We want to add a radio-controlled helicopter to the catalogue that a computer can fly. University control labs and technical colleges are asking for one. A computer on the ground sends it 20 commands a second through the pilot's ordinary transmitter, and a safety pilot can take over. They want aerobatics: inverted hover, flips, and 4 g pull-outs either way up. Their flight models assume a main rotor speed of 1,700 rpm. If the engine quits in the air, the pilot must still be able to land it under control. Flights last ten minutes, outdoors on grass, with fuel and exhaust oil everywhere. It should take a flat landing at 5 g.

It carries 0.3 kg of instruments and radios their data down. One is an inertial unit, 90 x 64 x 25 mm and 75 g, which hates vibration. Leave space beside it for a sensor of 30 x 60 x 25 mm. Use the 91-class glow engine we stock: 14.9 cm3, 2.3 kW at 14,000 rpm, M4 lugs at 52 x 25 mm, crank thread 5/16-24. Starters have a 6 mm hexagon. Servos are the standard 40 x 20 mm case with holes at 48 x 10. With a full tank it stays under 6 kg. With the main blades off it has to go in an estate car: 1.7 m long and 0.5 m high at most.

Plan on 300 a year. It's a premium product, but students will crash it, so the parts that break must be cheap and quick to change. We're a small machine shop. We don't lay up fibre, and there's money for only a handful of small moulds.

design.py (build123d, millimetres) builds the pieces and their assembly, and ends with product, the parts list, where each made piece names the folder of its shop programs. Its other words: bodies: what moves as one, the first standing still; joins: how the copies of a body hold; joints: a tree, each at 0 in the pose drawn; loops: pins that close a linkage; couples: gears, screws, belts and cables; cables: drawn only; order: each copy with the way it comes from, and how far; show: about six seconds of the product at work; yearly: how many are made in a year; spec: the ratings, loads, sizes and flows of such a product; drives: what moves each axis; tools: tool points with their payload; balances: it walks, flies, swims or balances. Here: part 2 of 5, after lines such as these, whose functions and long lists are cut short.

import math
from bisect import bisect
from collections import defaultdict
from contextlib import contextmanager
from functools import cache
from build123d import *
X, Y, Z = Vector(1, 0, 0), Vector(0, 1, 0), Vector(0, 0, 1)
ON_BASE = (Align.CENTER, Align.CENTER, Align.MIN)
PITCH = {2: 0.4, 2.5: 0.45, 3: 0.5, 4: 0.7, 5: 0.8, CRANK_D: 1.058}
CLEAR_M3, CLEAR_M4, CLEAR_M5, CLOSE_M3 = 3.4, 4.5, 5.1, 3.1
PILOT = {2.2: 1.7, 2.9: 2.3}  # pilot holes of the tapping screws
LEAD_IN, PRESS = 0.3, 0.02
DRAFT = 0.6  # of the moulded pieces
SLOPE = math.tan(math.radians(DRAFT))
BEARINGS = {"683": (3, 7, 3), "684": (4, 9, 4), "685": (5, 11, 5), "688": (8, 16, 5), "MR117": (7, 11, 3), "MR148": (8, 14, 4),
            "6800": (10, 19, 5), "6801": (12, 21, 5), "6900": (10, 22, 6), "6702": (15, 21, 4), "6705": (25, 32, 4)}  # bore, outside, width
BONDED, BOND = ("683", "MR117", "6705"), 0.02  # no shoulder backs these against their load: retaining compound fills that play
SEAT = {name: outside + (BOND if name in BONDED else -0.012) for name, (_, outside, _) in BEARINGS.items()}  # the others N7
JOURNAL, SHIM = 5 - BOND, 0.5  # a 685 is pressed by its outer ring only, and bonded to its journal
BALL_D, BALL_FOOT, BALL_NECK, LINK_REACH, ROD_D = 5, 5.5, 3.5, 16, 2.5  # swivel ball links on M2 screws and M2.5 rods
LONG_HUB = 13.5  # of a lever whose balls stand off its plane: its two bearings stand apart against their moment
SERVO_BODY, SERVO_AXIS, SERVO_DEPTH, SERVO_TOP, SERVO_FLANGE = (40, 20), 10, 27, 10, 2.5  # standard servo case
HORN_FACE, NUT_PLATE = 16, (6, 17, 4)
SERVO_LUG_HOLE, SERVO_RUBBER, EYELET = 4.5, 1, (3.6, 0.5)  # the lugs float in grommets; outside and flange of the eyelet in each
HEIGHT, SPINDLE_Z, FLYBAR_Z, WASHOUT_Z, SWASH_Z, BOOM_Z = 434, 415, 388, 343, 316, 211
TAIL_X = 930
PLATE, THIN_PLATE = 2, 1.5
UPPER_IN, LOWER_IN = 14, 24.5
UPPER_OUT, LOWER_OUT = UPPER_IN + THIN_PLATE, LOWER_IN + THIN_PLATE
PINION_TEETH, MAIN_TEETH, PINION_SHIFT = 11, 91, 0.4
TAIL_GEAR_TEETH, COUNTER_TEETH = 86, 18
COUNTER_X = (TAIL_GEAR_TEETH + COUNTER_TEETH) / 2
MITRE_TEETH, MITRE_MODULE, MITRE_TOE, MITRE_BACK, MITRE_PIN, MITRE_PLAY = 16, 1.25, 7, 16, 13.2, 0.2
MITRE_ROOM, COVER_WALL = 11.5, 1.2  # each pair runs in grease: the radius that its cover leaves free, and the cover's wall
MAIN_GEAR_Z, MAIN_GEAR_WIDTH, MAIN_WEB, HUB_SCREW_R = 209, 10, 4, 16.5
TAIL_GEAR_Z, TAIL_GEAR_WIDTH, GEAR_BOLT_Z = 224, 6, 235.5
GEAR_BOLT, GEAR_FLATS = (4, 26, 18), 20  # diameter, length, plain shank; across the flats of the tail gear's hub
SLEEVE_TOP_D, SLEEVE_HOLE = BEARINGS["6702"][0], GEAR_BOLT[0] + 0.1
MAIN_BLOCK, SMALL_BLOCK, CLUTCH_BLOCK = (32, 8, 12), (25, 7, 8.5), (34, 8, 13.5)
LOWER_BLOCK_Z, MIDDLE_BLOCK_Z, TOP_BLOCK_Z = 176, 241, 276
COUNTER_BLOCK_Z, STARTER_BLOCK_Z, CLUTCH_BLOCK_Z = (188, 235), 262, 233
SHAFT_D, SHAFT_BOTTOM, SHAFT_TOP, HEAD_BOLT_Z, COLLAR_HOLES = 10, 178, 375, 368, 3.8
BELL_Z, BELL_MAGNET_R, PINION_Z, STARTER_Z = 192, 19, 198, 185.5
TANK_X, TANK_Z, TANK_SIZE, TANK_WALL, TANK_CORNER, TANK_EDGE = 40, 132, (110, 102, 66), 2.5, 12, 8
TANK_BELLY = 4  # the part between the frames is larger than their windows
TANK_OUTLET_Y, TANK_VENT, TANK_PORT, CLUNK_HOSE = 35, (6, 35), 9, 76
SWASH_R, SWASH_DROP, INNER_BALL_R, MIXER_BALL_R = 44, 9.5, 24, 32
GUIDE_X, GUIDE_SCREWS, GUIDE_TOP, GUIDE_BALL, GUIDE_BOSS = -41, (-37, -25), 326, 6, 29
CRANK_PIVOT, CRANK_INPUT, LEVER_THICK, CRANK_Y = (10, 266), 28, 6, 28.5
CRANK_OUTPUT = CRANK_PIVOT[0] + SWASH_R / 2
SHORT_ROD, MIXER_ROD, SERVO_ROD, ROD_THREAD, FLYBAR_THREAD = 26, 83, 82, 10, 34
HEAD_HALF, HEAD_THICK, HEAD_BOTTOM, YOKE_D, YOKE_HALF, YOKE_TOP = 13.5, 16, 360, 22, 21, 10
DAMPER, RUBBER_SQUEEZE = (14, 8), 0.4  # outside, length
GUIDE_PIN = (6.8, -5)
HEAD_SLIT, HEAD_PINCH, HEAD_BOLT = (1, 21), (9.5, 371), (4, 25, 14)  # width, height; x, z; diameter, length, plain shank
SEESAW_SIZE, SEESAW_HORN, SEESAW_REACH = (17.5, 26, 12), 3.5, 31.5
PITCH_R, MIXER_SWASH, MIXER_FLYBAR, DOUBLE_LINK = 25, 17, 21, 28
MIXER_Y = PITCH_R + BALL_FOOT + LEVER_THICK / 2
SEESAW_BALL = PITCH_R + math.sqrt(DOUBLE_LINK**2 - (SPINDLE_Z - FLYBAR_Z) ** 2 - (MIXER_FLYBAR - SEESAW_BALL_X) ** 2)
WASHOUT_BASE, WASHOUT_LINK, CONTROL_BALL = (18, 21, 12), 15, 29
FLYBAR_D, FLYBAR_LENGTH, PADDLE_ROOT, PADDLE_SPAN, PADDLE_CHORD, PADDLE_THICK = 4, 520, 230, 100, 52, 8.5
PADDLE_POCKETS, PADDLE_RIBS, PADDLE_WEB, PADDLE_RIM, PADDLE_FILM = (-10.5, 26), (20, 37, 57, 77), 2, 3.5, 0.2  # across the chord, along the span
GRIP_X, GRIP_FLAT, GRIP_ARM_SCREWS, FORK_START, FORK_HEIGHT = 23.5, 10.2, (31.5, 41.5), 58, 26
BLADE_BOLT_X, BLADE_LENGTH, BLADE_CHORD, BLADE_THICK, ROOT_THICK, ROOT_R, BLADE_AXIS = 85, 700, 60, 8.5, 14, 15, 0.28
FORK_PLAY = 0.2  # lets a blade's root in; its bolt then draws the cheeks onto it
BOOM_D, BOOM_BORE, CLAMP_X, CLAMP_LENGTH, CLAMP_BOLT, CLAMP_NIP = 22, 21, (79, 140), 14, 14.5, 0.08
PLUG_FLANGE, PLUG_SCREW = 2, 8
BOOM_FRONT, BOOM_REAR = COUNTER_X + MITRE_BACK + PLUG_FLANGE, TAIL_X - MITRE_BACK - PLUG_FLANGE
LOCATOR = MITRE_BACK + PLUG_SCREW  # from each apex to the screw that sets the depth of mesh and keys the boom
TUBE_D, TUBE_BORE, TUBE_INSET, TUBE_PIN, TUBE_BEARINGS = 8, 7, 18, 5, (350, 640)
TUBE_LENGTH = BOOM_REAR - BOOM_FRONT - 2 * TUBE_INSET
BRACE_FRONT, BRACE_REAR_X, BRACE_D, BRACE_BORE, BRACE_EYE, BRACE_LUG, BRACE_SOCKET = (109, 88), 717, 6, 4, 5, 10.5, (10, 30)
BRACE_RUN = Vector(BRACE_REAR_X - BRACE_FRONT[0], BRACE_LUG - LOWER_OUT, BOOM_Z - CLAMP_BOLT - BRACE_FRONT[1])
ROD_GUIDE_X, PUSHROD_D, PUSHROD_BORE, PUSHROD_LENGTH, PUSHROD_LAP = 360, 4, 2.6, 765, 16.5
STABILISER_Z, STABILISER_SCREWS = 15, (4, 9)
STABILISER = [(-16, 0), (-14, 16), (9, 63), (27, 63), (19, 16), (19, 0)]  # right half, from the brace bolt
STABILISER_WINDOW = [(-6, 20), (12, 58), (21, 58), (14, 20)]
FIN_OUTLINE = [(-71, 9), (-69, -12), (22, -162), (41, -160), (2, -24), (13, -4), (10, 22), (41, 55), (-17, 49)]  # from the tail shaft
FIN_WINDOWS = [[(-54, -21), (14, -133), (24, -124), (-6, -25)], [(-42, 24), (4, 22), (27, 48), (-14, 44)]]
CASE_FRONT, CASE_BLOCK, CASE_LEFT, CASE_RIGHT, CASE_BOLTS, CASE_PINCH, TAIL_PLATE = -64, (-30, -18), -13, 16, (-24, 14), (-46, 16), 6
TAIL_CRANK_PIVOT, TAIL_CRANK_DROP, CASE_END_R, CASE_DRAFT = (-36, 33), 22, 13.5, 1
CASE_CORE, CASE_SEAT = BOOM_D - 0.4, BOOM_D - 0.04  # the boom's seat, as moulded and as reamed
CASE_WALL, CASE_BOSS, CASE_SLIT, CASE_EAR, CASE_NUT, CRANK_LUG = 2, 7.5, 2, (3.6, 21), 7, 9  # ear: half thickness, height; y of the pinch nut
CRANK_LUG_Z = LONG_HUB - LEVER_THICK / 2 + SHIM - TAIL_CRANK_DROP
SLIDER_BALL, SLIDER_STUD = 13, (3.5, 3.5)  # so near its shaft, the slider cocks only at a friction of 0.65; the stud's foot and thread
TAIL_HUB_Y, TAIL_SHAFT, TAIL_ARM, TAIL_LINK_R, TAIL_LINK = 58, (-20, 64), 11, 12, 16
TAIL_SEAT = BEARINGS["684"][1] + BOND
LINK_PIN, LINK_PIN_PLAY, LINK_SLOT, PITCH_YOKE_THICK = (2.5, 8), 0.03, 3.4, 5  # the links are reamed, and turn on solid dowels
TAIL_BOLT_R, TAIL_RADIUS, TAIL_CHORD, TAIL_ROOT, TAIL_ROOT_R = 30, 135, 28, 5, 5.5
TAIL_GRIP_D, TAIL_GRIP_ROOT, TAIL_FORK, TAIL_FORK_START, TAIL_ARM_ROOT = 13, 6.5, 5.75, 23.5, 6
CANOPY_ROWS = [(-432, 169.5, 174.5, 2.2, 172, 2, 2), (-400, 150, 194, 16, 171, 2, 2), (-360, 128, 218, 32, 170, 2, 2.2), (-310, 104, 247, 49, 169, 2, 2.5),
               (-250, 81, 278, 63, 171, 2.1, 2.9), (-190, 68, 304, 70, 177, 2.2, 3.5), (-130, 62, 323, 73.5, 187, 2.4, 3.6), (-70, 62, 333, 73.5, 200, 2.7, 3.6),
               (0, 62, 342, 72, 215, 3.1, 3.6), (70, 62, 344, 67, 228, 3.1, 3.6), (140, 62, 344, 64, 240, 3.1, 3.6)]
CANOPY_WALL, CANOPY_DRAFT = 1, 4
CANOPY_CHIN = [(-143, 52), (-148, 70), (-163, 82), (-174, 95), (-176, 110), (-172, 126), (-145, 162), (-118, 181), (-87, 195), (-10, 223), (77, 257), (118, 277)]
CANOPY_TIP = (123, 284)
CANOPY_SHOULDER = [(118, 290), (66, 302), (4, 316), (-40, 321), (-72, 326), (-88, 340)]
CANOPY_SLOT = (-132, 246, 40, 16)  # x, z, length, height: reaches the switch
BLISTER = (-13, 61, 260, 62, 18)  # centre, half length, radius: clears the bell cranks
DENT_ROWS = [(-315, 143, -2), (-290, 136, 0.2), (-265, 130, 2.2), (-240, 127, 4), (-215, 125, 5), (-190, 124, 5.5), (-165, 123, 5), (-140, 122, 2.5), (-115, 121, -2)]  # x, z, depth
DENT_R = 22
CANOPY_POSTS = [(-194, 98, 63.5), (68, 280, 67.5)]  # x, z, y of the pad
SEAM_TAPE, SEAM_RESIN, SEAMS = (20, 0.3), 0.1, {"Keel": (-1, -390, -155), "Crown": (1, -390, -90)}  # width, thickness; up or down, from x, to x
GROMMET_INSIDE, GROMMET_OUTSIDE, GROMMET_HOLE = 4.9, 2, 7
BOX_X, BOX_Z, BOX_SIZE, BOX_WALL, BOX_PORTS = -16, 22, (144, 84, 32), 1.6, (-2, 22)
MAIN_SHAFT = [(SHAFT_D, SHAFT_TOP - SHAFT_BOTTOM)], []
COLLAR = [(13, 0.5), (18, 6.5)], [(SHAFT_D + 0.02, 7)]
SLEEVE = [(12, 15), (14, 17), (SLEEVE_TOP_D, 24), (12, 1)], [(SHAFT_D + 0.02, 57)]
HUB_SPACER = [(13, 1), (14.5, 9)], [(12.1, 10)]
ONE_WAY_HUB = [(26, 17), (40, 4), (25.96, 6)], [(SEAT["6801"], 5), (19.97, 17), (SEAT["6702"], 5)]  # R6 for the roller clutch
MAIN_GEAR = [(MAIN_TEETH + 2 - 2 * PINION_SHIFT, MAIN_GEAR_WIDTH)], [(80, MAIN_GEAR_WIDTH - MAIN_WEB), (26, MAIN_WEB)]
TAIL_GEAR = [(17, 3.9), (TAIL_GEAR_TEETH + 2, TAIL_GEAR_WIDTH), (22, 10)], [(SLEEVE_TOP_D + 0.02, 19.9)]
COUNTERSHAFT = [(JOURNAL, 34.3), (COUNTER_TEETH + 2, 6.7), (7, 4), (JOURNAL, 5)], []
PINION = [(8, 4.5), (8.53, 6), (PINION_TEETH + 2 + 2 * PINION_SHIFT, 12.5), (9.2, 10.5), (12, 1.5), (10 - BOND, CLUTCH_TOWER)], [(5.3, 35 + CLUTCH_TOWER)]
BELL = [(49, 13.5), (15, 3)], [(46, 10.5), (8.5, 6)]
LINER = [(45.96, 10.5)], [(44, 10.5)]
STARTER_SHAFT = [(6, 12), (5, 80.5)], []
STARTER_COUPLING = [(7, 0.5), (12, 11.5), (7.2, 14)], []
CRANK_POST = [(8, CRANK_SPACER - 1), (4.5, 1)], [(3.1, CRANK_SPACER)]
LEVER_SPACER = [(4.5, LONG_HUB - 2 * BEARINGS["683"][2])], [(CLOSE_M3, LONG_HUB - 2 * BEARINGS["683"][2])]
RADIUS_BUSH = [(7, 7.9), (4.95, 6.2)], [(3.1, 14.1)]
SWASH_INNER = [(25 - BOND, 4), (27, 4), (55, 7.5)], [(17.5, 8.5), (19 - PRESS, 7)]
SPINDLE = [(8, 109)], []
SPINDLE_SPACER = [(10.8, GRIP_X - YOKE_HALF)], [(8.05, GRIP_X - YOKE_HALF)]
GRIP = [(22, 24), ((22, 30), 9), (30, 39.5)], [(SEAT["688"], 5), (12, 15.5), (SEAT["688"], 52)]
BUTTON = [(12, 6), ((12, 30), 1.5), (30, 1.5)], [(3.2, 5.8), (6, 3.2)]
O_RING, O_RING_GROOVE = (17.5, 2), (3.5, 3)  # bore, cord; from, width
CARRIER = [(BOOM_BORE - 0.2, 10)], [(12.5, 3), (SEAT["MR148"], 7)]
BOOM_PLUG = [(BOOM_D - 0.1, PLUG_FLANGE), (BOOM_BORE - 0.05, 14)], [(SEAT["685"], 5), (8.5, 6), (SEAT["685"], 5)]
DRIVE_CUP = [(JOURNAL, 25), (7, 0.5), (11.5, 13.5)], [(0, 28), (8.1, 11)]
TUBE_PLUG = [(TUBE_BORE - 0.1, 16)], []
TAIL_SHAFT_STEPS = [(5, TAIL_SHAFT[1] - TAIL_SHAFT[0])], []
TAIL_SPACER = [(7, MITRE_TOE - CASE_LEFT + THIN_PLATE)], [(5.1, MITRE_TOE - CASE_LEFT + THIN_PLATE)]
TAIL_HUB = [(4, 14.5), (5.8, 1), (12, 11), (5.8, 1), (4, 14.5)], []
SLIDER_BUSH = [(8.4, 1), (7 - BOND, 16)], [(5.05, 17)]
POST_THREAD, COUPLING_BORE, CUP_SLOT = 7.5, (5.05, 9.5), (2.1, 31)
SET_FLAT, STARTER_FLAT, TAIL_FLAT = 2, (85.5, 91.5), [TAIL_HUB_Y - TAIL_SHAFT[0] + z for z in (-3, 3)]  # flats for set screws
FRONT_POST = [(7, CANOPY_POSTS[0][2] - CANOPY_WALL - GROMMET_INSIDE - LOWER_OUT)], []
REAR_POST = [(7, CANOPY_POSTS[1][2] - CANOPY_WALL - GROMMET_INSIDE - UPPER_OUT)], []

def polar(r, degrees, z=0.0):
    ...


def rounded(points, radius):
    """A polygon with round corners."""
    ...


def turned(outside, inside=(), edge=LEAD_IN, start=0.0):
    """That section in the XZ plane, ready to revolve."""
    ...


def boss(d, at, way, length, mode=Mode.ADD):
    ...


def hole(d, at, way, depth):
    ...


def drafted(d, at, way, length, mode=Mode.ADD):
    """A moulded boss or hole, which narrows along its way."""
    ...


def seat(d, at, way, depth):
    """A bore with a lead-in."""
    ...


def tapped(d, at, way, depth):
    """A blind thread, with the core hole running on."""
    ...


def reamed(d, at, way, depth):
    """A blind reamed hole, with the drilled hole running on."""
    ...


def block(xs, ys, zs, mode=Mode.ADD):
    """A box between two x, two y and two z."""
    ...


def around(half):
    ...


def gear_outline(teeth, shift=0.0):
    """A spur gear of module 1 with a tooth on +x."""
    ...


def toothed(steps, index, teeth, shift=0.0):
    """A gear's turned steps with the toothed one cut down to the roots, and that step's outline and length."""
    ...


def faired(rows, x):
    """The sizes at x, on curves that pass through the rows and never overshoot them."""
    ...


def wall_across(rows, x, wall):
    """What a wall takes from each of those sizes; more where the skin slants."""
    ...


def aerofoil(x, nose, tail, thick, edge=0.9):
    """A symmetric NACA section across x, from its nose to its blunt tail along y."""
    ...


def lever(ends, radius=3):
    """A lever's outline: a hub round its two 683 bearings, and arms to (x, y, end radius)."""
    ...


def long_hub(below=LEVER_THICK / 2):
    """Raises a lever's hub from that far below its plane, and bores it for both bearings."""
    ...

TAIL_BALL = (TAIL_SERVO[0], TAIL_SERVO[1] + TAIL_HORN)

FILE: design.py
def make_clutch_bell():
    with BuildPart() as bell:
        revolve(turned(*BELL), Axis.Z)
        for x in around(BELL_MAGNET_R):  # governor magnets
            hole(4.05, (x, 0, BELL[0][0][1]), -Z, 2)
    return bell.part


def make_clutch_liner():
    with BuildPart() as liner:
        revolve(turned(*LINER), Axis.Z)
    return liner.part


def make_pinion():
    core, teeth, width = toothed(PINION, 2, PINION_TEETH, PINION_SHIFT)
    with BuildPart() as pinion:
        extrude(teeth, width, dir=Z)
        hole(PINION[1][0][0], (0, 0, 0), Z, PINION[1][0][1])
        revolve(core, Axis.Z)
    return pinion.part


def make_starter_shaft():
    with BuildPart() as shaft:
        revolve(turned(*STARTER_SHAFT), Axis.Z)
        block((SET_FLAT, 4), around(3), STARTER_FLAT, Mode.SUBTRACT)  # flat for the set screw
    return shaft.part


def make_starter_coupling():
    """Its 6 mm hexagon takes the wand of an electric starter."""
    with BuildPart() as coupling:
        revolve(turned(*STARTER_COUPLING), Axis.Z)
        with BuildSketch(Plane.XY.offset(12)):
            Circle(5)
            RegularPolygon(3, 6, major_radius=False, mode=Mode.SUBTRACT)
        extrude(amount=14, mode=Mode.SUBTRACT)
        hole(COUPLING_BORE[0], (0, 0, 0), Z, COUPLING_BORE[1])
        hole(4, (6, 0, 5), -X, 5)
    return coupling.part


# ================================================================ main shaft and gears
def make_main_shaft():
    with BuildPart() as shaft:
        revolve(turned(*MAIN_SHAFT), Axis.Z)
        hole(GEAR_BOLT[0] + 0.02, (0, SHAFT_D / 2, GEAR_BOLT_Z - SHAFT_BOTTOM), -Y, SHAFT_D)
        hole(HEAD_BOLT[0] + 0.02, (0, SHAFT_D / 2, HEAD_BOLT_Z - SHAFT_BOTTOM), -Y, SHAFT_D)
    return shaft.part


def make_collar():
    with BuildPart() as collar:
        revolve(turned(*COLLAR), Axis.Z)
        for s in (-1, 1):
            hole(3, (s * 9, 0, COLLAR_HOLES), X * -s, 6)
        hole(4.05, (0, 9, COLLAR_HOLES), -Y, 2.3)  # tachometer magnet
    return collar.part


def make_sleeve():
    """The inner race of the one-way bearing; its thick end hands the engine's torque to the cross bolt."""
    with BuildPart() as sleeve:
        revolve(turned(*SLEEVE), Axis.Z)
        hole(SLEEVE_HOLE, (0, SLEEVE_TOP_D / 2, GEAR_BOLT_Z - LOWER_BLOCK_Z - MAIN_BLOCK[1]), -Y, SLEEVE_TOP_D)
    return sleeve.part


def make_hub_spacer():
    with BuildPart() as spacer:
        revolve(turned(*HUB_SPACER), Axis.Z)
    return spacer.part


HUB_BODY, HUB_FLANGE, HUB_PILOT = (length for _, length in ONE_WAY_HUB[0])


def make_one_way_hub():
    with BuildPart() as hub:
        revolve(turned(*ONE_WAY_HUB), Axis.Z)
        with BuildSketch(Plane.XY.offset(HUB_BODY)):
            with PolarLocations(23, 6, start_angle=30):
                Circle(8)
        extrude(amount=HUB_FLANGE, mode=Mode.SUBTRACT)
        for k in range(6):
            hole(3, polar(HUB_SCREW_R, 60 * k, HUB_BODY), Z, HUB_FLANGE)
    return hub.part


def make_main_gear():
    (recess, depth), (bore, _) = MAIN_GEAR[1]
    with BuildPart() as gear:
        with BuildSketch():
            add(gear_outline(MAIN_TEETH, -PINION_SHIFT))
            Circle(bore / 2, mode=Mode.SUBTRACT)
            with PolarLocations(HUB_SCREW_R, 6):
                Circle(CLEAR_M3 / 2, mode=Mode.SUBTRACT)
            with PolarLocations(29, 6, start_angle=30):
                Circle(8, mode=Mode.SUBTRACT)
        extrude(amount=MAIN_GEAR_WIDTH)
        hole(recess, (0, 0, 0), Z, depth)
    return gear.part


def make_tail_gear():
    """Bolted to the shaft with the sleeve, so that the tail stays driven in autorotation."""
    thrust, _, hub = TAIL_GEAR[0]
    with BuildPart() as gear:
        with BuildSketch():
            add(gear_outline(TAIL_GEAR_TEETH))
            Circle(SLEEVE_TOP_D / 2 + 0.5, mode=Mode.SUBTRACT)
            with PolarLocations(27, 8, start_angle=22.5):
                Circle(8, mode=Mode.SUBTRACT)
        extrude(amount=TAIL_GEAR_WIDTH)
        revolve(turned([thrust, (hub[0], TAIL_GEAR_WIDTH + hub[1])], TAIL_GEAR[1], start=-thrust[1]), Axis.Z)
        for s in (-1, 1):  # flats for the bolt's head and nut
            block(around(hub[0] / 2), (s * GEAR_FLATS / 2, s * hub[0]), (TAIL_GEAR_WIDTH, TAIL_GEAR_WIDTH + hub[1]), Mode.SUBTRACT)
        hole(GEAR_BOLT[0], (0, GEAR_FLATS / 2, GEAR_BOLT_Z - TAIL_GEAR_Z), -Y, GEAR_FLATS)
    return gear.part


COUNTER_BOTTOM = COUNTER_BLOCK_Z[0] + 2


def make_countershaft():
    core, teeth, width = toothed(COUNTERSHAFT, 1, COUNTER_TEETH)
    with BuildPart() as shaft:
        extrude(teeth, width, dir=Z)
        revolve(core, Axis.Z)
        hole(2, (3, 0, BOOM_Z - MITRE_PIN - COUNTER_BOTTOM), -X, 6)
    return shaft.part


def make_gear_cover():
    """A hood over the front mitre gears, about their apex. It stands on the bearing block, steps under the main gear, and the frames close its sides."""
    floor, rear, step = -MITRE_BACK, CLAMP_X[0] - CLAMP_LENGTH / 2 - COUNTER_X, Vector(-5, -4.2)
    outside, inner_step = MITRE_ROOM + COVER_WALL, step + (COVER_WALL, -COVER_WALL)
    with BuildPart() as cover:
        with BuildSketch(Plane.XZ):
            add(rounded([(-outside, floor), (rear, floor), (rear, outside), (step.X, outside), (step.X, step.Y), (-outside, step.Y)], 0.5))
            add(rounded([(-MITRE_ROOM, floor - 2), (MITRE_ROOM, floor - 2), (MITRE_ROOM, -MITRE_ROOM), (MITRE_BACK, -MITRE_ROOM), (MITRE_BACK, MITRE_ROOM),
                         (inner_step.X, MITRE_ROOM), (inner_step.X, inner_step.Y), (-MITRE_ROOM, inner_step.Y)], 0.5), mode=Mode.SUBTRACT)
        extrude(amount=UPPER_IN, both=True)
        seat(BOOM_D + 0.3, X * rear, -X, rear - MITRE_BACK)
        hole(6, (0, 0, 0), Z, outside)
    return cover.part


# ================================================================ tank
def tank_body(inset):
    length, width, height = TANK_SIZE
    with BuildPart(mode=Mode.PRIVATE) as lobes:
        with BuildSketch(Plane.XZ):
            RectangleRounded(length - 2 * inset, height - 2 * inset, TANK_CORNER - inset)
        extrude(amount=width / 2 - inset, both=True)
        fillet(lobes.faces().filter_by(Axis.Y).edges(), TANK_EDGE - inset)
    with BuildPart(mode=Mode.PRIVATE) as body:
        with BuildSketch(Plane.XZ):
            with Locations((0, -TANK_BELLY / 2 - 1)):
                RectangleRounded(length + 2 * (TANK_BELLY - 1 - inset), height + TANK_BELLY - 2 - 2 * inset, TANK_CORNER - inset)
        extrude(amount=LOWER_IN + 0.3 - inset, both=True)
        chamfer(body.faces().filter_by(Axis.Y).edges(), 5.5 - 0.6 * inset)
        add(lobes.part)
    return body.part


def make_tank():
    with BuildPart() as tank:
        add(tank_body(0))
        add(tank_body(TANK_WALL), mode=Mode.SUBTRACT)
        hole(TANK_PORT, (-TANK_SIZE[0] / 2 - 1, TANK_OUTLET_Y, 0), X, 6)
        hole(TANK_PORT, (TANK_VENT[0] - TANK_X, TANK_VENT[1], TANK_SIZE[2] / 2 + 1), -Z, 6)
    return tank.part


# ================================================================ swashplate and controls
def make_swash_outer():
    """The fixed ring: three arms 120 degrees apart, and a boss for the guide pin."""
    with BuildPart() as ring:
        with BuildSketch() as plan:
            Circle(19)
            with PolarLocations((SWASH_R - BALL_FOOT) / 2, 3):
                Rectangle(SWASH_R - BALL_FOOT, 7)
            with Locations((-GUIDE_BOSS / 2, 0)):
                Rectangle(GUIDE_BOSS, 7)
            fillet([v for v in plan.vertices() if abs(math.hypot(v.X, v.Y) - 19) < 0.01 and v.X < 18.9], 3.5)
        extrude(amount=3.5, both=True)
        hole(29.5, Z * 3.5, -Z, 7)
        seat(SEAT["6705"], Z * 3.5, -Z, 5.5)
        for a in (0, 120, 240):
            tapped(2, polar(SWASH_R - BALL_FOOT, a), polar(-1, a), 6)
        reamed(3 - PRESS, X * -GUIDE_BOSS, X, 8)
    return ring.part


def swash_arms():
    with BuildSketch(mode=Mode.PRIVATE) as plan:
        Circle(14)
        Rectangle(2 * (INNER_BALL_R - BALL_FOOT), 7)
        Rectangle(7, 2 * (MIXER_BALL_R - BALL_FOOT))
        fillet([v for v in plan.vertices() if abs(math.hypot(v.X, v.Y) - 14) < 0.01], 3.2)
    return plan.sketch


def make_swash_inner():
    """The turning ring; its four balls lie in the plane of the spherical bearing's centre."""
    with BuildPart() as ring:
        revolve(turned(*SWASH_INNER, start=-11.5), Axis.Z)
        extrude(swash_arms(), 12, both=True, mode=Mode.INTERSECT)
        for a in range(0, 360, 90):
            tapped(2, polar((MIXER_BALL_R if a % 180 else INNER_BALL_R) - BALL_FOOT, a), polar(-1, a), 6)
    return ring.part


def make_bell_crank():
    with BuildPart() as crank:
        extrude(lever([(-CRANK_OUTPUT, 0, 3), (0, -CRANK_INPUT, 3)], 2.5), LEVER_THICK / 2, both=True)
        long_hub(LONG_HUB / 2)
        for x, y in ((-CRANK_OUTPUT, 0), (0, -CRANK_INPUT)):
            hole(2, (x, y, LEVER_THICK / 2), -Z, LEVER_THICK)
    return crank.part


def make_crank_post():
    with BuildPart() as post:
        revolve(turned(*CRANK_POST), Axis.Z)
    return post.part


def rod(d, length):
    with BuildPart() as wire:
        Cylinder(d / 2, length, align=ON_BASE)
    return wire.part


def make_short_rod():
    return rod(ROD_D, SHORT_ROD)


def make_mixer_rod():
    return rod(ROD_D, MIXER_ROD)


def make_servo_rod():
    return rod(ROD_D, SERVO_ROD)


def make_tail_pushrod():
    return tube(PUSHROD_D, PUSHROD_BORE, PUSHROD_LENGTH)


def pushrod_at(x):
    """The y and z at which the tail pushrod passes x, from the boom's axis."""
    front = Vector(TAIL_BALL[0], HORN_FACE + BALL_FOOT - SERVO_FLANGE - SERVO_RUBBER - LOWER_OUT, TAIL_BALL[1] - BOOM_Z)
    run = Vector(TAIL_X + TAIL_CRANK_PIVOT[0], 0, -TAIL_CRANK_DROP) - front
    return tuple(round(v, 1) for v in front + run * ((x - front.X) / run.X))[1:]


def make_washout_base():
    with BuildPart() as base:
        with BuildSketch():
            RectangleRounded(*WASHOUT_BASE[:2], 3)
        extrude(amount=WASHOUT_BASE[2] / 2, both=True)
        seat(SHAFT_D + 0.06, Z * WASHOUT_BASE[2] / 2, -Z, WASHOUT_BASE[2])
        for s in (-1, 1):
            hole(2.1, (s * GUIDE_PIN[0], s * GUIDE_PIN[1], WASHOUT_BASE[2] / 2), -Z, WASHOUT_BASE[2])
            hole(3, Y * s * WASHOUT_BASE[1] / 2, Y * -s, 7)
    return base.part


def make_washout_arm():
    end = CONTROL_BALL - BALL_FOOT
    with BuildPart() as arm:
        extrude(lever([(WASHOUT_LINK, 0, 3.5), (-end, 0, 3.5)]), LEVER_THICK / 2, both=True)
        block((-end - 5, -end), around(5), around(5), Mode.SUBTRACT)
        seat(SEAT["683"], Z * LEVER_THICK / 2, -Z, LEVER_THICK)
        hole(3, (WASHOUT_LINK, 0, LEVER_THICK / 2), -Z, LEVER_THICK)
        tapped(2, X * -end, X, 6)
    return arm.part


RADIUS_END = (INNER_BALL_R - WASHOUT_LINK, SWASH_Z + LINK_REACH - WASHOUT_Z)


def make_radius_arm():
    """Hinged on the washout arm, it drives the swashplate's inner ring round."""
    (x, y), hub = RADIUS_END, 3.8
    with BuildPart() as arm:
        with BuildSketch() as plan:
            Polygon((0, -hub), (x - 3.2, -hub), (x - 3.2, y), (x + 3.2, y), (x + 3.2, hub), (0, hub), align=None)
            fillet(plan.vertices().sort_by_distance((x + 3.2, hub, 0))[0], 10)
            fillet(plan.vertices().sort_by_distance((x - 3.2, -hub, 0))[0], 2.5)
            Circle(hub)
        extrude(amount=LEVER_THICK / 2, both=True)
        seat(5, Z * LEVER_THICK / 2, -Z, LEVER_THICK)
        tapped(ROD_D, (x, y, 0), Y, 6.5)
    return arm.part


def make_radius_bush():
    with BuildPart() as bush:
        revolve(turned(*RADIUS_BUSH), Axis.Z)
    return bush.part


# ================================================================ rotor head
def yoke_section():
    """Round about the spindle, with a flat for the button."""
    with BuildSketch(mode=Mode.PRIVATE) as section:
        Circle(YOKE_D / 2)
        with Locations((0, YOKE_TOP + 1)):
            Rectangle(YOKE_D, 2, mode=Mode.SUBTRACT)
    return section.sketch


def head_section():
    """The yoke and the hub under it, seen along the spindle."""
    with BuildSketch(mode=Mode.PRIVATE) as keyhole:
        add(yoke_section())
        Rectangle(HEAD_THICK, SPINDLE_Z - HEAD_BOTTOM, align=(Align.CENTER, Align.MAX))
        fillet([v for v in keyhole.vertices() if -9 < v.Y < -6], 8)
    return Plane.YZ * keyhole.sketch


def make_head_block():
    """Its origin is the middle of the spindle. The slit hub is clamped on the shaft, and a shanked bolt goes through both."""
    bottom, flybar = HEAD_BOTTOM - SPINDLE_Z, FLYBAR_Z - SPINDLE_Z
    with BuildPart() as head:
        extrude(head_section(), HEAD_HALF, both=True)
        with BuildSketch(Plane.YZ):
            add(yoke_section())
        extrude(amount=YOKE_HALF, both=True)
        with BuildSketch(Plane.XZ):  # window for the seesaw
            with Locations((0, flybar)):
                RectangleRounded(SEESAW_SIZE[0] + 2 * SHIM, 22, 2.6)
        extrude(amount=HEAD_THICK, both=True, mode=Mode.SUBTRACT)
        hole(9, X * -YOKE_HALF, X, 2 * YOKE_HALF)
        for s in (-1, 1):
            seat(DAMPER[0], X * s * YOKE_HALF, X * -s, DAMPER[1])
            reamed(2.02, (s * GUIDE_PIN[0], s * GUIDE_PIN[1], bottom), Z, 6)
        hole(SEAT["683"], (-HEAD_HALF, 0, flybar), X, 2 * HEAD_HALF)
        seat(SHAFT_D + 0.02, Z * bottom, Z, flybar - bottom)
        hole(HEAD_BOLT[0] + 0.02, (0, HEAD_THICK / 2, HEAD_BOLT_Z - SPINDLE_Z), -Y, HEAD_THICK)
        block(around(HEAD_HALF), around(HEAD_SLIT[0] / 2), (bottom, bottom + HEAD_SLIT[1]), Mode.SUBTRACT)
        for s in (-1, 1):  # pinch screws, one from each side
            pinch = (s * HEAD_PINCH[0], s * HEAD_THICK / 2, HEAD_PINCH[1] - SPINDLE_Z)
            hole(3, pinch, Y * -s, HEAD_THICK)
            hole(CLEAR_M3, pinch, Y * -s, HEAD_THICK / 2)
        hole(3, Z * YOKE_TOP, -Z, 7)
    return head.part


def make_head_button():
    with BuildPart() as button:
        revolve(turned(*BUTTON), Axis.Z)
    return button.part


def make_spindle():
    with BuildPart() as spindle:
        revolve(turned(*SPINDLE), Axis.Z)
        tapped(5, (0, 0, 0), Z, 12.5)
        tapped(5, Z * SPINDLE[0][0][1], -Z, 12.5)
    return spindle.part


def tube(outside, inside, length):
    with BuildPart() as part:
        with BuildSketch():
            Circle(outside / 2)
            Circle(inside / 2, mode=Mode.SUBTRACT)
        extrude(amount=length)
    return part.part


def make_damper():  # 90 Shore, squeezed 13% between head and spindle
    return tube(DAMPER[0] + RUBBER_SQUEEZE, 8 - RUBBER_SQUEEZE, DAMPER[1])


def make_spindle_spacer():
    with BuildPart() as spacer:
        revolve(turned(*SPINDLE_SPACER, edge=0), Axis.Z)
    return spacer.part


def grip_outline():
    """Seen along the blade bolt: flat sides and a round end."""
    bolt = BLADE_BOLT_X - GRIP_X
    with BuildSketch(mode=Mode.PRIVATE) as outline:
        with Locations((0, bolt / 2)):
            SlotCenterToCenter(bolt, 2 * GRIP_FLAT, rotation=90)
    return Plane.YZ * outline.sketch


def make_grip():
    """z runs out along the blade from the inner bearing; the blade bolt lies along x."""
    with BuildPart() as grip:
        revolve(turned(*GRIP), Axis.Z)
        extrude(grip_outline(), FORK_HEIGHT / 2, both=True, mode=Mode.INTERSECT)
        block(around((ROOT_THICK + FORK_PLAY) / 2), around(20), (FORK_START - GRIP_X, BLADE_BOLT_X), Mode.SUBTRACT)
        hole(CLEAR_M5, (20, 0, BLADE_BOLT_X - GRIP_X), -X, 40)
        for x in GRIP_ARM_SCREWS:
            hole(3, (0, -GRIP_FLAT, x - GRIP_X), Y, 6)
    return grip.part


def make_pitch_arm():
    """From the grip's flat it reaches back past the head block, and ends in a post for the mixer."""
    pad, inner, outer, post = GRIP_FLAT + 3.8, YOKE_D / 2 + 1, YOKE_D / 2 + 6, MIXER_Y + LEVER_THICK / 2 - LONG_HUB - SHIM
    with BuildPart() as arm:
        with BuildSketch() as plan:
            Polygon((-3.5, inner), (GRIP_X - 2, inner), (GRIP_X + 1, GRIP_FLAT), (45, GRIP_FLAT), (45, pad), (GRIP_X + 4, pad), (GRIP_X - 1, outer),
                    (3.5, outer), (3.5, post), (-3.5, post), align=None)
            fillet([v for v in plan.vertices() if 0 < v.X < 45 and GRIP_FLAT < v.Y - 0.1 < outer], 2.2)
        extrude(amount=3.5, both=True)
        for x in GRIP_ARM_SCREWS:
            hole(CLOSE_M3, (x, GRIP_FLAT, 0), Y, 3.8)
        hole(3, Y * post, -Y, post - inner)
    return arm.part


def make_seesaw():
    """A horn on each side runs on past the flybar's arm, and carries the ball for a mixer's link."""
    width, length, height = SEESAW_SIZE
    with BuildPart() as seesaw:
        Box(*SEESAW_SIZE)
        hole(6.5, Y * length / 2, -Y, length)
        for s in (-1, 1):
            block((s * (width / 2 - SEESAW_HORN), s * width / 2), (0, s * SEESAW_REACH), around(height / 2))
            seat(SEAT["684"], Y * s * length / 2, Y * -s, BEARINGS["684"][2])
            hole(3, X * s * width / 2, X * -s, 6.5)
            hole(2, (s * width / 2, s * SEESAW_BALL, 0), X * -s, SEESAW_HORN)
    return seesaw.part


def make_mixer():
    """Its balls and its long hub stand on +z, toward the head block."""
    with BuildPart() as mixer:
        extrude(lever([(MIXER_FLYBAR, 0, 3), (-MIXER_SWASH, 0, 3)]), LEVER_THICK / 2, both=True)
        long_hub()
        for x in (MIXER_FLYBAR, -MIXER_SWASH):
            hole(2, (x, 0, LEVER_THICK / 2), -Z, LEVER_THICK)
    return mixer.part


def make_lever_spacer():  # between the inner rings in a long hub
    with BuildPart() as spacer:
        revolve(turned(*LEVER_SPACER, edge=0), Axis.Z)
    return spacer.part


FLYBAR_ARM_Y, FLYBAR_HUB, FLYBAR_SET = SEESAW_SIZE[1] / 2 + SHIM, 11, 8  # the hub's length, and its set screw along that

def make_flybar_arm():
    """It reaches back to the teeter axis, so that teetering leaves the paddles' pitch alone."""
    face, y = BALL_FOOT - CONTROL_BALL, FLYBAR_ARM_Y
    with BuildPart() as arm:
        with BuildSketch() as plan:
            Polygon((face, -3), (face + 6, -3), (face + 6, y), (3.5, y), (3.5, y + FLYBAR_HUB), (-6.5, y + FLYBAR_HUB), (-6.5, y + 4.2), (face, y + 4.2), align=None)
            for corner, radius in (((face + 6, y), 2.2), ((-6.5, y + 4.2), 2.2), ((face, y + 4.2), 6)):
                fillet(plan.vertices().sort_by_distance((*corner, 0))[0], radius)
        extrude(amount=3.5, both=True)
        hole(FLYBAR_D + 0.02, Y * y, Y, FLYBAR_HUB)
        hole(3, (-6.5, y + FLYBAR_SET, 0), X, 5.5)
        hole(2, X * face, X, 6)
    return arm.part


def make_flybar():
    return rod(FLYBAR_D, FLYBAR_LENGTH)


PADDLE_NOSE, PADDLE_TAIL = -BLADE_AXIS * PADDLE_CHORD, (1 - BLADE_AXIS) * PADDLE_CHORD
PADDLE_THREAD = FLYBAR_THREAD - 2


def paddle_plan(inset):
    plan = rounded([(0, PADDLE_NOSE - 6), (PADDLE_SPAN, PADDLE_NOSE - 6), (PADDLE_SPAN, PADDLE_TAIL + 2), (16, PADDLE_TAIL + 2), (0, 12)], 10)
    return offset(plan, -inset, mode=Mode.PRIVATE) if inset else plan


def paddle_section(grown):
    return aerofoil(-1, PADDLE_NOSE - grown, PADDLE_TAIL, PADDLE_THICK + 2 * grown, 1.2 + 2 * grown)


def paddle_blank():
    """As moulded: pockets in both faces leave a web, ribs and a spar round the cored hole."""
    front, rear = PADDLE_POCKETS
    with BuildSketch() as pockets:
        add(paddle_plan(PADDLE_RIM))
        with Locations((0, (front + rear) / 2)):
            Rectangle(2 * PADDLE_SPAN, rear - front, mode=Mode.INTERSECT)
        with Locations(*[(x, 0) for x in PADDLE_RIBS]):
            Rectangle(PADDLE_WEB, 2 * PADDLE_CHORD, mode=Mode.SUBTRACT)
        Rectangle(2 * PADDLE_RIBS[1], PADDLE_THICK, mode=Mode.SUBTRACT)
        fillet(pockets.vertices().filter_by(lambda v: min(abs(v.Y - y) for y in (front, rear, *around(PADDLE_THICK / 2))) < 0.01), 1.5)
    with BuildPart() as paddle:
        extrude(paddle_section(0), PADDLE_SPAN + 2, dir=X)
        extrude(paddle_plan(0), PADDLE_THICK, both=True, mode=Mode.INTERSECT)
        cores = extrude(Pos(0, 0, PADDLE_THICK) * pockets.sketch, PADDLE_THICK - PADDLE_WEB / 2, dir=-Z, taper=DRAFT, mode=Mode.SUBTRACT)
        mirror(cores, Plane.XY, mode=Mode.SUBTRACT)
        hole(FLYBAR_D - PITCH[FLYBAR_D], (0, 0, 0), X, PADDLE_THREAD + 3 * PITCH[FLYBAR_D])
    return paddle.part


def make_paddle():
    """It screws onto 30 mm of the flybar's thread, which its pull of 220 N shears with 1.2 MPa."""
    with BuildPart() as paddle:
        add(paddle_blank())
        tapped(FLYBAR_D, (0, 0, 0), X, PADDLE_THREAD)
    return paddle.part


def make_paddle_film():
    """Folded round the nose, it closes the pockets in both faces."""
    with BuildPart() as film:
        extrude(paddle_section(PADDLE_FILM), PADDLE_SPAN + 2, dir=X)
        block(around(2 * PADDLE_SPAN), (PADDLE_POCKETS[1] + 6, PADDLE_CHORD), around(PADDLE_THICK), Mode.SUBTRACT)
        extrude(paddle_section(0), PADDLE_SPAN + 2, dir=X, mode=Mode.SUBTRACT)
        extrude(paddle_plan(0.5), PADDLE_THICK, both=True, mode=Mode.INTERSECT)
    return film.part


# ================================================================ boom
def make_boom():
    """The engine's full torque stresses it to 26 MPa, and full rudder, 45 N, to 140 MPa, a quarter of its strength."""
    length, inset = BOOM_REAR - BOOM_FRONT, PLUG_SCREW - PLUG_FLANGE
    with BuildPart() as boom:
        add(tube(BOOM_D, BOOM_BORE, length))
        for z, side in ((inset, Y), (length - inset, -Y)):  # each plug's set screw and locating screw
            for way in (X, side):
                hole(CLOSE_M3, Z * z + way * BOOM_D / 2, -way, 2)
    return boom.part


def make_boom_clamp():
    """One half; the bolts through both frames draw the halves onto the boom."""
    with BuildPart() as clamp:
        block(around(CLAMP_LENGTH / 2), around(CLAMP_BOLT + 3.7), (0.5, UPPER_IN))
        seat(BOOM_D - CLAMP_NIP, X * CLAMP_LENGTH / 2, -X, CLAMP_LENGTH)
        for x, y in ((0, -CLAMP_BOLT), (0, CLAMP_BOLT), (COUNTER_X + LOCATOR - CLAMP_X[0], 0)):
            hole(CLEAR_M3, (x, y, 0), Z, UPPER_IN)
    return clamp.part


def make_boom_plug():  # carries a mitre gear's bearings in each end of the boom
    with BuildPart() as plug:
        revolve(turned(*BOOM_PLUG), Axis.Z)
        for way in (X, Y):
            hole(3, Z * PLUG_SCREW + way * BOOM_D / 2, -way, 8)
    return plug.part


def make_drive_cup():  # the torque tube's pin slides in its slot
    with BuildPart() as cup:
        revolve(turned(*DRIVE_CUP), Axis.Z)
        block(around(7), around(CUP_SLOT[0] / 2), (CUP_SLOT[1], 40), Mode.SUBTRACT)
        hole(2, (3, 0, MITRE_PIN - MITRE_TOE), -X, 6)
    return cup.part


def make_torque_tube():
    with BuildPart() as shaft:
        add(tube(TUBE_D, TUBE_BORE, TUBE_LENGTH))
        for z in (TUBE_PIN, TUBE_LENGTH - TUBE_PIN):
            hole(2, (TUBE_D / 2, 0, z), -X, TUBE_D)
    return shaft.part


def make_tube_plug():  # bonded into each end of the torque tube, so that the pin bears on its whole length, with 56 MPa at most
    with BuildPart() as plug:
        revolve(turned(*TUBE_PLUG), Axis.Z)
        hole(2, (TUBE_D / 2, 0, TUBE_PIN), -X, TUBE_D)
    return plug.part


def make_bearing_carrier():  # its O-ring, squeezed 12%, wedges it in the boom and damps the tube
    with BuildPart() as carrier:
        revolve(turned(*CARRIER), Axis.Z)
        revolve(turned([(BOOM_BORE, O_RING_GROOVE[1])], [(O_RING[0], O_RING_GROOVE[1])], 0, O_RING_GROOVE[0]), Axis.Z, mode=Mode.SUBTRACT)
    return carrier.part


def make_o_ring():
    bore, cord = O_RING
    with BuildPart() as ring:
        Torus((bore + cord) / 2, cord / 2)
    return ring.part


BRACE_LENGTH = round(BRACE_RUN.length - 2 * BRACE_SOCKET[0] - 9)
BRACE_SPLAY = math.asin(-BRACE_RUN.Y / BRACE_RUN.length)


def make_brace():
    """It bows at 178 N; the engine's full torque asks 117 N of it, and a pull-out of 10 g 88 N."""
    return tube(BRACE_D, BRACE_BORE, BRACE_LENGTH)


def make_brace_end():
    way = Vector(math.cos(BRACE_SPLAY), 0, math.sin(BRACE_SPLAY))
    start, end = BRACE_SOCKET
    with BuildPart() as fitting:
        with BuildSketch():
            with Locations((start / 2 + 1, 0)):
                SlotCenterToCenter(start + 2, 7.6)
        extrude(amount=BRACE_EYE / 2, both=True)
        boss(BRACE_D + 3, way * start, way, end - start)
        seat(BRACE_D + 0.1, way * end, -way, end - start - 4)
        hole(3.2, Z * BRACE_EYE / 2, -Z, BRACE_EYE)
    return fitting.part


def make_brace_clamp():
    """Takes both braces, guides the pushrod and carries the stabiliser; its origin is on the boom's axis above the bolt."""
    with BuildPart() as clamp:
        boss(BOOM_D + 5, X * -8, X, 24)
        with BuildSketch(Plane.YZ.offset(-6)):
            add(rounded([(-BRACE_LUG, -4), (-BRACE_LUG, -20), (-4.5, -27.5), (4.5, -27.5), (BRACE_LUG, -20), (BRACE_LUG, -4)], 1.5))
        extrude(amount=14)
        block((-8, 16), around(12.5), (2, STABILISER_Z))
        seat(BOOM_D, X * -8, X, 24)
        block((-8, 16), around(0.6), (-30, 0), Mode.SUBTRACT)
        hole(PUSHROD_D + 1.6, (-8, *pushrod_at(BRACE_REAR_X)), X, 24)
        hole(CLEAR_M3, (0, -15, -CLAMP_BOLT), Y, 30)
        for y in around(STABILISER_SCREWS[1]):
            hole(PILOT[2.2], (STABILISER_SCREWS[0], y, STABILISER_Z), -Z, 5.5)
    return clamp.part


def make_rod_guide():
    eye = Vector(pushrod_at(ROD_GUIDE_X))
    with BuildPart() as guide:
        with BuildSketch(Plane.YZ):
            Circle(BOOM_D / 2 + 1.8)
            SlotCenterPoint(eye / 2, eye, 10.5)
            Circle(BOOM_D / 2 + 0.05, mode=Mode.SUBTRACT)
            with Locations(eye):
                Circle(PUSHROD_D / 2 + 1.6, mode=Mode.SUBTRACT)
        extrude(amount=5, both=True)
    return guide.part


def make_stabiliser():
    with BuildPart() as fin:
        with BuildSketch():
            add(rounded(STABILISER[1:-1] + [(x, -y) for x, y in STABILISER[-2:0:-1]], 3))
            for s in (-1, 1):
                add(rounded([(x, s * y) for x, y in STABILISER_WINDOW], 2), mode=Mode.SUBTRACT)
                with Locations((STABILISER_SCREWS[0], s * STABILISER_SCREWS[1])):
                    Circle(2.5 / 2, mode=Mode.SUBTRACT)
        extrude(amount=THIN_PLATE)
    return fin.part


# ================================================================ tail; the origin is where the tail shaft crosses the boom's axis
CASE_HOLES = [(CASE_BOLTS[0], s * CASE_BOLTS[1]) for s in (-1, 1)]


def make_fin():
    with BuildPart() as fin:
        with BuildSketch():
            add(rounded(FIN_OUTLINE, 2))
            for window in FIN_WINDOWS:
                add(rounded(window, 2), mode=Mode.SUBTRACT)
            Circle(4.5, mode=Mode.SUBTRACT)
            with Locations(*CASE_HOLES, CASE_PINCH):
                Circle(CLEAR_M3 / 2, mode=Mode.SUBTRACT)
        extrude(amount=THIN_PLATE)
    return fin.part


def case_end(radius, front):
    """The gearbox's side view: round about the tail shaft, and straight from there forward."""
    with BuildSketch(mode=Mode.PRIVATE) as outline:
        Circle(radius)
        Rectangle(-front, 2 * radius, align=(Align.MAX, Align.CENTER))
    return outline.sketch


def crank_lug(inset):
    x, y = TAIL_CRANK_PIVOT
    with BuildSketch(mode=Mode.PRIVATE) as lug:
        Polygon((x - 14 + inset, 0), (x + 7 - inset, 0), (x + 7 - inset, CASE_RIGHT - 2), (x + 5.3 - inset, CASE_RIGHT), (x + 5 - inset, y + 5), (x - 5 + inset, y + 5), align=None)
        fillet(lug.vertices().group_by(Axis.Y)[-1], 4.5 - inset)
    return Pos(0, 0, CRANK_LUG_Z) * lug.sketch


def case_slit():
    """In plan; it narrows along the slide that cores the boom's seat."""
    ends = [(x, CASE_SLIT / 2 - (x - CASE_FRONT) * SLOPE) for x in (CASE_FRONT - 1, CASE_BLOCK[0] - 1)]
    return rounded(ends + [(x, -y) for x, y in ends[::-1]], 0)


def tail_case_blank():
    """As moulded, parted on the boom's upright plane: pockets beside the boom and under the lug keep the walls even."""
    (x, y), side, length = TAIL_CRANK_PIVOT, Plane.XZ, -MITRE_BACK - CASE_FRONT
    with BuildSketch(side) as wall:
        add(case_end(CASE_END_R, CASE_BLOCK[0]))
        with Locations(*CASE_HOLES):
            Circle(CASE_BOSS / 2)
    with BuildSketch(side) as pinch:
        with Locations(CASE_PINCH):
            Circle(CASE_BOSS / 2)
            Rectangle(1.5 * CASE_WALL, CASE_PINCH[1] - 4, align=(Align.CENTER, Align.MAX))
    ear = side * rounded([(CASE_FRONT + 2, 0), (CASE_BLOCK[0] - 3, 0), (CASE_BLOCK[0] - 3, CASE_EAR[1]), (CASE_PINCH[0] - 6, CASE_EAR[1])], 3)
    with BuildPart() as case:
        extrude(crank_lug(0), CRANK_LUG + 1)
        split(bisect_by=Plane((x, y, CRANK_LUG_Z + CRANK_LUG), z_dir=(0, SLOPE, 1)), keep=Keep.BOTTOM)
        with BuildSketch(Plane.XY.offset(CRANK_LUG_Z)):
            add(rounded([(x - 10, 8.5), (x + 3, 8.5), (x + 3, y - 4.5), (x - 5, y - 4.5)], 1))
        extrude(amount=CRANK_LUG - CASE_WALL, taper=DRAFT, mode=Mode.SUBTRACT)
        for face, pinch_face, land in ((CASE_LEFT, CASE_LEFT, 12), (CASE_RIGHT, CASE_NUT, CASE_WALL)):
            way = Y * math.copysign(1, face)
            for outline, reach in ((wall.sketch, face), (pinch.sketch, pinch_face), (ear, CASE_EAR[0])):
                extrude(outline, abs(reach), dir=way, taper=CASE_DRAFT)
            with BuildSketch(side.offset(-face)):
                with Locations((-LOCATOR + 1, 0)):
                    RectangleRounded(CASE_BLOCK[1] - CASE_BLOCK[0] - CASE_WALL, 2 * CASE_BOLTS[1] - CASE_BOSS, 1)
                    Rectangle(20, land, mode=Mode.SUBTRACT)
                with Locations((-LOCATOR, 0)):
                    Circle(CLEAR_M3 / 2 + 1.3, mode=Mode.SUBTRACT)
            extrude(amount=abs(face), dir=-way, taper=DRAFT, mode=Mode.SUBTRACT)
        boss(-2 * CASE_LEFT, X * CASE_FRONT, X, length - 1)
        for face in (CASE_LEFT, CASE_RIGHT):
            extrude(side * case_end(MITRE_ROOM + 0.3, -MITRE_BACK), abs(face), dir=Y * math.copysign(1, face), taper=-CASE_DRAFT, mode=Mode.SUBTRACT)
        drafted(CASE_CORE, X * CASE_FRONT, X, length + 1, Mode.SUBTRACT)
        extrude(case_slit(), 30, mode=Mode.SUBTRACT)
        hole(CLEAR_M3, X * -LOCATOR, Y, CASE_RIGHT)
        for d, (u, v) in ((CLEAR_M3, CASE_PINCH), *((CLOSE_M3, at) for at in CASE_HOLES)):
            for s in (1, -1):
                drafted(d + 2 * CASE_RIGHT * SLOPE, (u, s * CASE_RIGHT, v), Y * -s, CASE_RIGHT, Mode.SUBTRACT)
        hole(3.2, (x, y, CRANK_LUG_Z), Z, CRANK_LUG + 1)
        hole(4, (x, y, CRANK_LUG_Z), Z, 6)
    return case.part


def make_tail_case():
    """A pinch clamp on the boom and a wall round the gears, between the two side plates, with a lug for the pitch crank."""
    with BuildPart() as case:
        add(tail_case_blank())
        seat(CASE_SEAT, X * CASE_FRONT, X, -CASE_FRONT)
    return case.part


def tail_plate(screw_hole):
    with BuildPart() as plate:
        with BuildSketch() as plan:
            Polygon((CASE_BLOCK[0], -17.5), (CASE_BLOCK[1], -17.5), (CASE_END_R, -11), (CASE_END_R, 11), (CASE_BLOCK[1], 17.5), (CASE_BLOCK[0], 17.5), align=None)
            fillet([v for v in plan.vertices() if v.X < 0], 5)
            fillet([v for v in plan.vertices() if v.X > 0], CASE_END_R - 1)
        extrude(amount=TAIL_PLATE)
        hole(8, (0, 0, 0), Z, TAIL_PLATE)
        seat(SEAT["685"], Z * TAIL_PLATE, -Z, BEARINGS["685"][2])
        for x, y in CASE_HOLES:
            hole(screw_hole, (x, y, 0), Z, TAIL_PLATE)
    return plate.part


def make_left_tail_plate():
    return tail_plate(CLEAR_M3)


def make_right_tail_plate():
    with BuildPart() as plate:
        add(tail_plate(3))
        hole(CLOSE_M3, X * -LOCATOR, Z, TAIL_PLATE)
    return plate.part


def make_tail_shaft():
    with BuildPart() as shaft:
        revolve(turned(*TAIL_SHAFT_STEPS), Axis.Z)
        hole(2, (2.5, 0, MITRE_PIN - TAIL_SHAFT[0]), -X, 5)
        block((SET_FLAT, 4), around(3), TAIL_FLAT, Mode.SUBTRACT)  # flat for the set screw
    return shaft.part


def make_tail_spacer():
    with BuildPart() as spacer:
        revolve(turned(*TAIL_SPACER), Axis.Z)
    return spacer.part


TAIL_HUB_HALF = sum(length for _, length in TAIL_HUB[0]) / 2


def make_tail_hub():
    with BuildPart() as hub:
        revolve(turned(*TAIL_HUB, start=-TAIL_HUB_HALF), Axis.Z)
        hole(5.02, Y * 6, -Y, 12)
        hole(3, X * 6, -X, 5)
        for s in (-1, 1):
            tapped(2.5, Z * s * TAIL_HUB_HALF, Z * -s, 6.5)
    return hub.part


def make_tail_grip():
    """z runs out along the blade from the shaft; the pitch arm is on +x. The blade's pull, 370 N, bears on the cheeks with 46 MPa."""
    arm_top, end = TAIL_LINK_R + LINK_PIN[1] / 2, TAIL_BOLT_R + TAIL_ROOT_R
    with BuildPart() as grip:
        with BuildSketch(Plane.XY.offset(TAIL_GRIP_ROOT)) as plan:
            Circle(TAIL_GRIP_D / 2)
            with Locations((TAIL_ARM / 2, 0)):
                SlotCenterToCenter(TAIL_ARM, 6)
            fillet([v for v in plan.vertices() if 0 < v.X < TAIL_GRIP_D / 2], 3.2)
        extrude(amount=arm_top - TAIL_GRIP_ROOT)
        boss(TAIL_GRIP_D, Z * arm_top, Z, end - arm_top)
        block((TAIL_ARM_ROOT, 2 * TAIL_ARM), around(5), [TAIL_LINK_R + z for z in around(LINK_SLOT / 2)], Mode.SUBTRACT)
        hole(LINK_PIN[0] - PRESS, X * TAIL_ARM, Z, arm_top)
        hole(7, (0, 0, 0), Z, end)
        seat(TAIL_SEAT, Z * TAIL_GRIP_ROOT, Z, 4)
        hole(TAIL_SEAT, Z * (TAIL_GRIP_ROOT + 6), Z, end)
        block(around(7), around((TAIL_ROOT + FORK_PLAY) / 2), (TAIL_FORK_START, end), Mode.SUBTRACT)
        for s in (-1, 1):
            block(around(7), (s * TAIL_FORK, s * 7), (TAIL_BOLT_R - TAIL_ROOT_R, end), Mode.SUBTRACT)
        hole(CLOSE_M3, (0, -TAIL_FORK, TAIL_BOLT_R), Y, 2 * TAIL_FORK)
    return grip.part


def make_slider_bush():
    with BuildPart() as bush:
        revolve(turned(*SLIDER_BUSH), Axis.Z)
    return bush.part


def make_slider_ring():
    foot, radius, width = SLIDER_BALL - SLIDER_STUD[0], 7.5, BEARINGS["MR117"][2]
    with BuildPart() as ring:
        with BuildSketch():
            Circle(radius)
            Polygon(polar(radius, -145), (-2.5, -foot), (2.5, -foot), polar(radius, -35), align=None)
        extrude(amount=width, both=True)
        seat(SEAT["MR117"], Z * width, -Z, 2 * width)
        hole(3, Y * -foot, Y, foot)
    return ring.part


YOKE_Y = TAIL_CRANK_PIVOT[1] + BEARINGS["MR117"][2]
YOKE_PIN = TAIL_HUB_Y - TAIL_LINK - YOKE_Y


def make_pitch_yoke():
    """Drawn about the tail shaft (y), with the blades along z."""
    inner, outer = (TAIL_LINK_R + z for z in around(LINK_PIN[1] / 2))
    half = [(5.5, -2), (5.5, inner), (TAIL_ARM + 3, inner), (TAIL_ARM + 3, outer), (5, outer)]
    with BuildPart() as yoke:
        with BuildSketch(Plane.XZ.offset(-YOKE_PIN)):
            add(rounded(half + [(-x, -z) for x, z in half], 1.7))
            with Locations(*[(s * (TAIL_ARM + 1), s * TAIL_LINK_R) for s in (-1, 1)]):
                SlotCenterToCenter(8, LINK_SLOT, mode=Mode.SUBTRACT)
        extrude(amount=PITCH_YOKE_THICK / 2, both=True)
        boss(8.5, (0, 0, 0), Y, YOKE_PIN)
        hole(SLIDER_BUSH[0][1][0] + 2 * BOND, (0, 0, 0), Y, YOKE_PIN + PITCH_YOKE_THICK)
        for s in (-1, 1):
            hole(LINK_PIN[0] - PRESS, (s * TAIL_ARM, YOKE_PIN, 0), Z * s, outer)
    return yoke.part


def make_tail_link():
    with BuildPart() as link:
        with BuildSketch():
            with Locations((TAIL_LINK / 2, 0)):
                SlotCenterToCenter(TAIL_LINK, 5.6)
            with Locations((0, 0), (TAIL_LINK, 0)):
                Circle((LINK_PIN[0] + LINK_PIN_PLAY) / 2, mode=Mode.SUBTRACT)
        extrude(amount=1.5, both=True)
    return link.part


def make_tail_crank():
    """Its long arm has a cup for the slider's ball; the pushrod's ball stands on the end of the other."""
    reach, end = -TAIL_CRANK_PIVOT[0], TAIL_CRANK_PIVOT[1] - BALL_FOOT
    with BuildPart() as crank:
        extrude(lever([(reach, 0, 3), (0, -end, 3)], 2.5), LEVER_THICK / 2, both=True)
        boss(8, (reach, 0, -LEVER_THICK / 2), Z, LONG_HUB)
        block(around(5), (-end - 5, -end), around(5), Mode.SUBTRACT)
        long_hub()
        seat(BALL_D + LINK_PIN_PLAY, (reach, 0, LONG_HUB - LEVER_THICK / 2), -Z, LONG_HUB)
        tapped(2, Y * -end, Y, 6)
    return crank.part


# ================================================================ canopy
def canopy_quarter(x, up, inset):
    """Of the section at x, above or below its widest line: that line's height, the half width, the rise and the fullness."""
    keel, crown, width, middle, above, below = faired(CANOPY_ROWS, x)
    shrink = wall_across(CANOPY_ROWS, x, inset)
    return middle, width - shrink[2], *((crown - middle - shrink[1], above) if up > 0 else (middle - keel - shrink[0], below))


def canopy_point(x, y, up, inset):
    """The skin at y from the seam. A half is drawn with the craft's side view in XY and its width along z."""
    middle, width, rise, power = canopy_quarter(x, up, inset)
    return Vector(x, middle + up * (rise - y * math.tan(math.radians(CANOPY_DRAFT))) * max(1 - (y / width) ** power, 0) ** (1 / power), y)


def canopy_arch(x, inset):
    """The section at x, from keel to crown."""
    points = []
    for k in range(-12, 13):
        up, way = math.copysign(1, k), polar(1, 7.5 * abs(k))
        _, width, _, power = canopy_quarter(x, up, inset)
        points.append(canopy_point(x, round(width * way.X / (way.X**power + way.Y**power) ** (1 / power), 9) if k else width, up, inset))
    return Edge.make_spline(points, parameters=list(range(len(points))))


def canopy_dent(inset):
    """What the flute beside the front grommet takes away."""
    circles = []
    for x, z, depth in DENT_ROWS:
        arch = canopy_arch(x, 0)
        t = min((k / 1000 for k in range(500)), key=lambda t: abs((arch @ t).Y - z))
        circles.append(Wire.make_circle(DENT_R + inset, Plane(arch @ t + X.cross(arch % t) * (DENT_R - depth), x_dir=Z, z_dir=X)))
    return Solid.make_loft(circles)


def canopy_body(inset, skirt=0):
    """The left half, solid, with its dent, its blister and the flat pads of the grommets; a skirt runs on past the seam."""
    nose, sections = CANOPY_ROWS[0][0] + inset, []
    for station in (nose, -416, *range(-400, CANOPY_ROWS[-1][0] + 1, 20)):
        arch = canopy_arch(station, inset)
        hem = [arch @ t + Vector(0, (2 * t - 1) * math.tan(math.radians(CANOPY_DRAFT)), -1) * skirt for t in (1, 0) if skirt]
        sections.append(Wire([arch, *Wire.make_polygon([arch @ 1, *hem, arch @ 0], close=False).edges()]))
    x, y, z, half_length, radius = BLISTER
    with BuildPart(mode=Mode.PRIVATE) as pad:
        Cone(17 - inset, 8 - inset * 0.6, 16, align=ON_BASE)
        fillet(pad.edges().sort_by(Axis.Z)[-1], 3 - inset)
    with BuildPart(mode=Mode.PRIVATE) as body:
        add(Solid.make_loft(sections))
        with BuildSketch(Plane((x, z, y), x_dir=X, z_dir=-Y)):
            Ellipse(half_length - 2 * inset, radius - inset)
            split(bisect_by=Plane.XZ, keep=Keep.BOTTOM)
        revolve(axis=Axis((x, z, y), X))
        with Locations(*[(*post[:2], post[2] - inset - 16) for post in CANOPY_POSTS]):
            add(pad.part)
        add(canopy_dent(inset), mode=Mode.SUBTRACT)
    return body.part


def canopy_edge():
    """In side view, from the keel round the rear tip to the crown."""
    with BuildLine(mode=Mode.PRIVATE) as edge:
        Spline(*CANOPY_CHIN)
        ThreePointArc(CANOPY_CHIN[-1], CANOPY_TIP, CANOPY_SHOULDER[0])
        Spline(*CANOPY_SHOULDER)
    return edge.wire()


def canopy_openings():
    """In side view: the open rear and top, the switch slot and the grommets' holes."""
    edge, behind = canopy_edge(), CANOPY_ROWS[-1][0] + 20
    with BuildSketch(mode=Mode.PRIVATE) as waste:
        with BuildLine():
            add(edge)
            Polyline(CANOPY_SHOULDER[-1], (behind, HEIGHT), (behind, CANOPY_CHIN[0][1]), CANOPY_CHIN[0])
        make_face()
        with Locations(CANOPY_SLOT[:2]):
            SlotOverall(*CANOPY_SLOT[2:])
        with Locations(*[post[:2] for post in CANOPY_POSTS]):
            Circle(GROMMET_HOLE / 2)
    return waste.sketch


@cache
def make_left_canopy_half():
    with BuildPart() as shell:
        add(canopy_body(0))
        add(canopy_body(CANOPY_WALL, skirt=5), mode=Mode.SUBTRACT)
        extrude(canopy_openings(), 100, both=True, mode=Mode.SUBTRACT)
        split(bisect_by=Plane.XY.offset(SEAM_RESIN), keep=Keep.TOP)  # room for the glue line
    return shell.part


def make_right_canopy_half():
    return mirror(make_left_canopy_half(), Plane.XZ)


def make_seam_tape(up, front, rear):
    (width, thick), sections = SEAM_TAPE, []
    for k in range(13):
        x, edges = front + k * (rear - front) / 12, []
        for s in (-1, 1):
            back, face = ([Vector(x, canopy_point(x, y, up, CANOPY_WALL + SEAM_RESIN + t).Y, s * y) for y in (width * n / 6 for n in range(4))] for t in (0, thick))
            edges += [Edge.make_spline(back, parameters=[0, 1, 2, 3]), Edge.make_line(back[-1], face[-1]), Edge.make_spline(face[::-1], parameters=[0, 1, 2, 3])]
        sections.append(Face(Wire(edges)))
    with BuildPart() as tape:
        loft(sections)
    return tape.part


def canopy_post(steps):
    with BuildPart() as post:
        revolve(turned(*steps), Axis.Z)
        tapped(3, (0, 0, 0), Z, POST_THREAD)
        tapped(3, Z * steps[0][0][1], -Z, POST_THREAD)
    return post.part


def make_front_post():
    return canopy_post(FRONT_POST)


def make_rear_post():
    return canopy_post(REAR_POST)


# ================================================================ instruments
BOX_SCREWS = [(i * (BOX_SIZE[0] / 2 - 4.5), j * (BOX_SIZE[1] / 2 - 4.5)) for i in (-1, 1) for j in (-1, 1)]
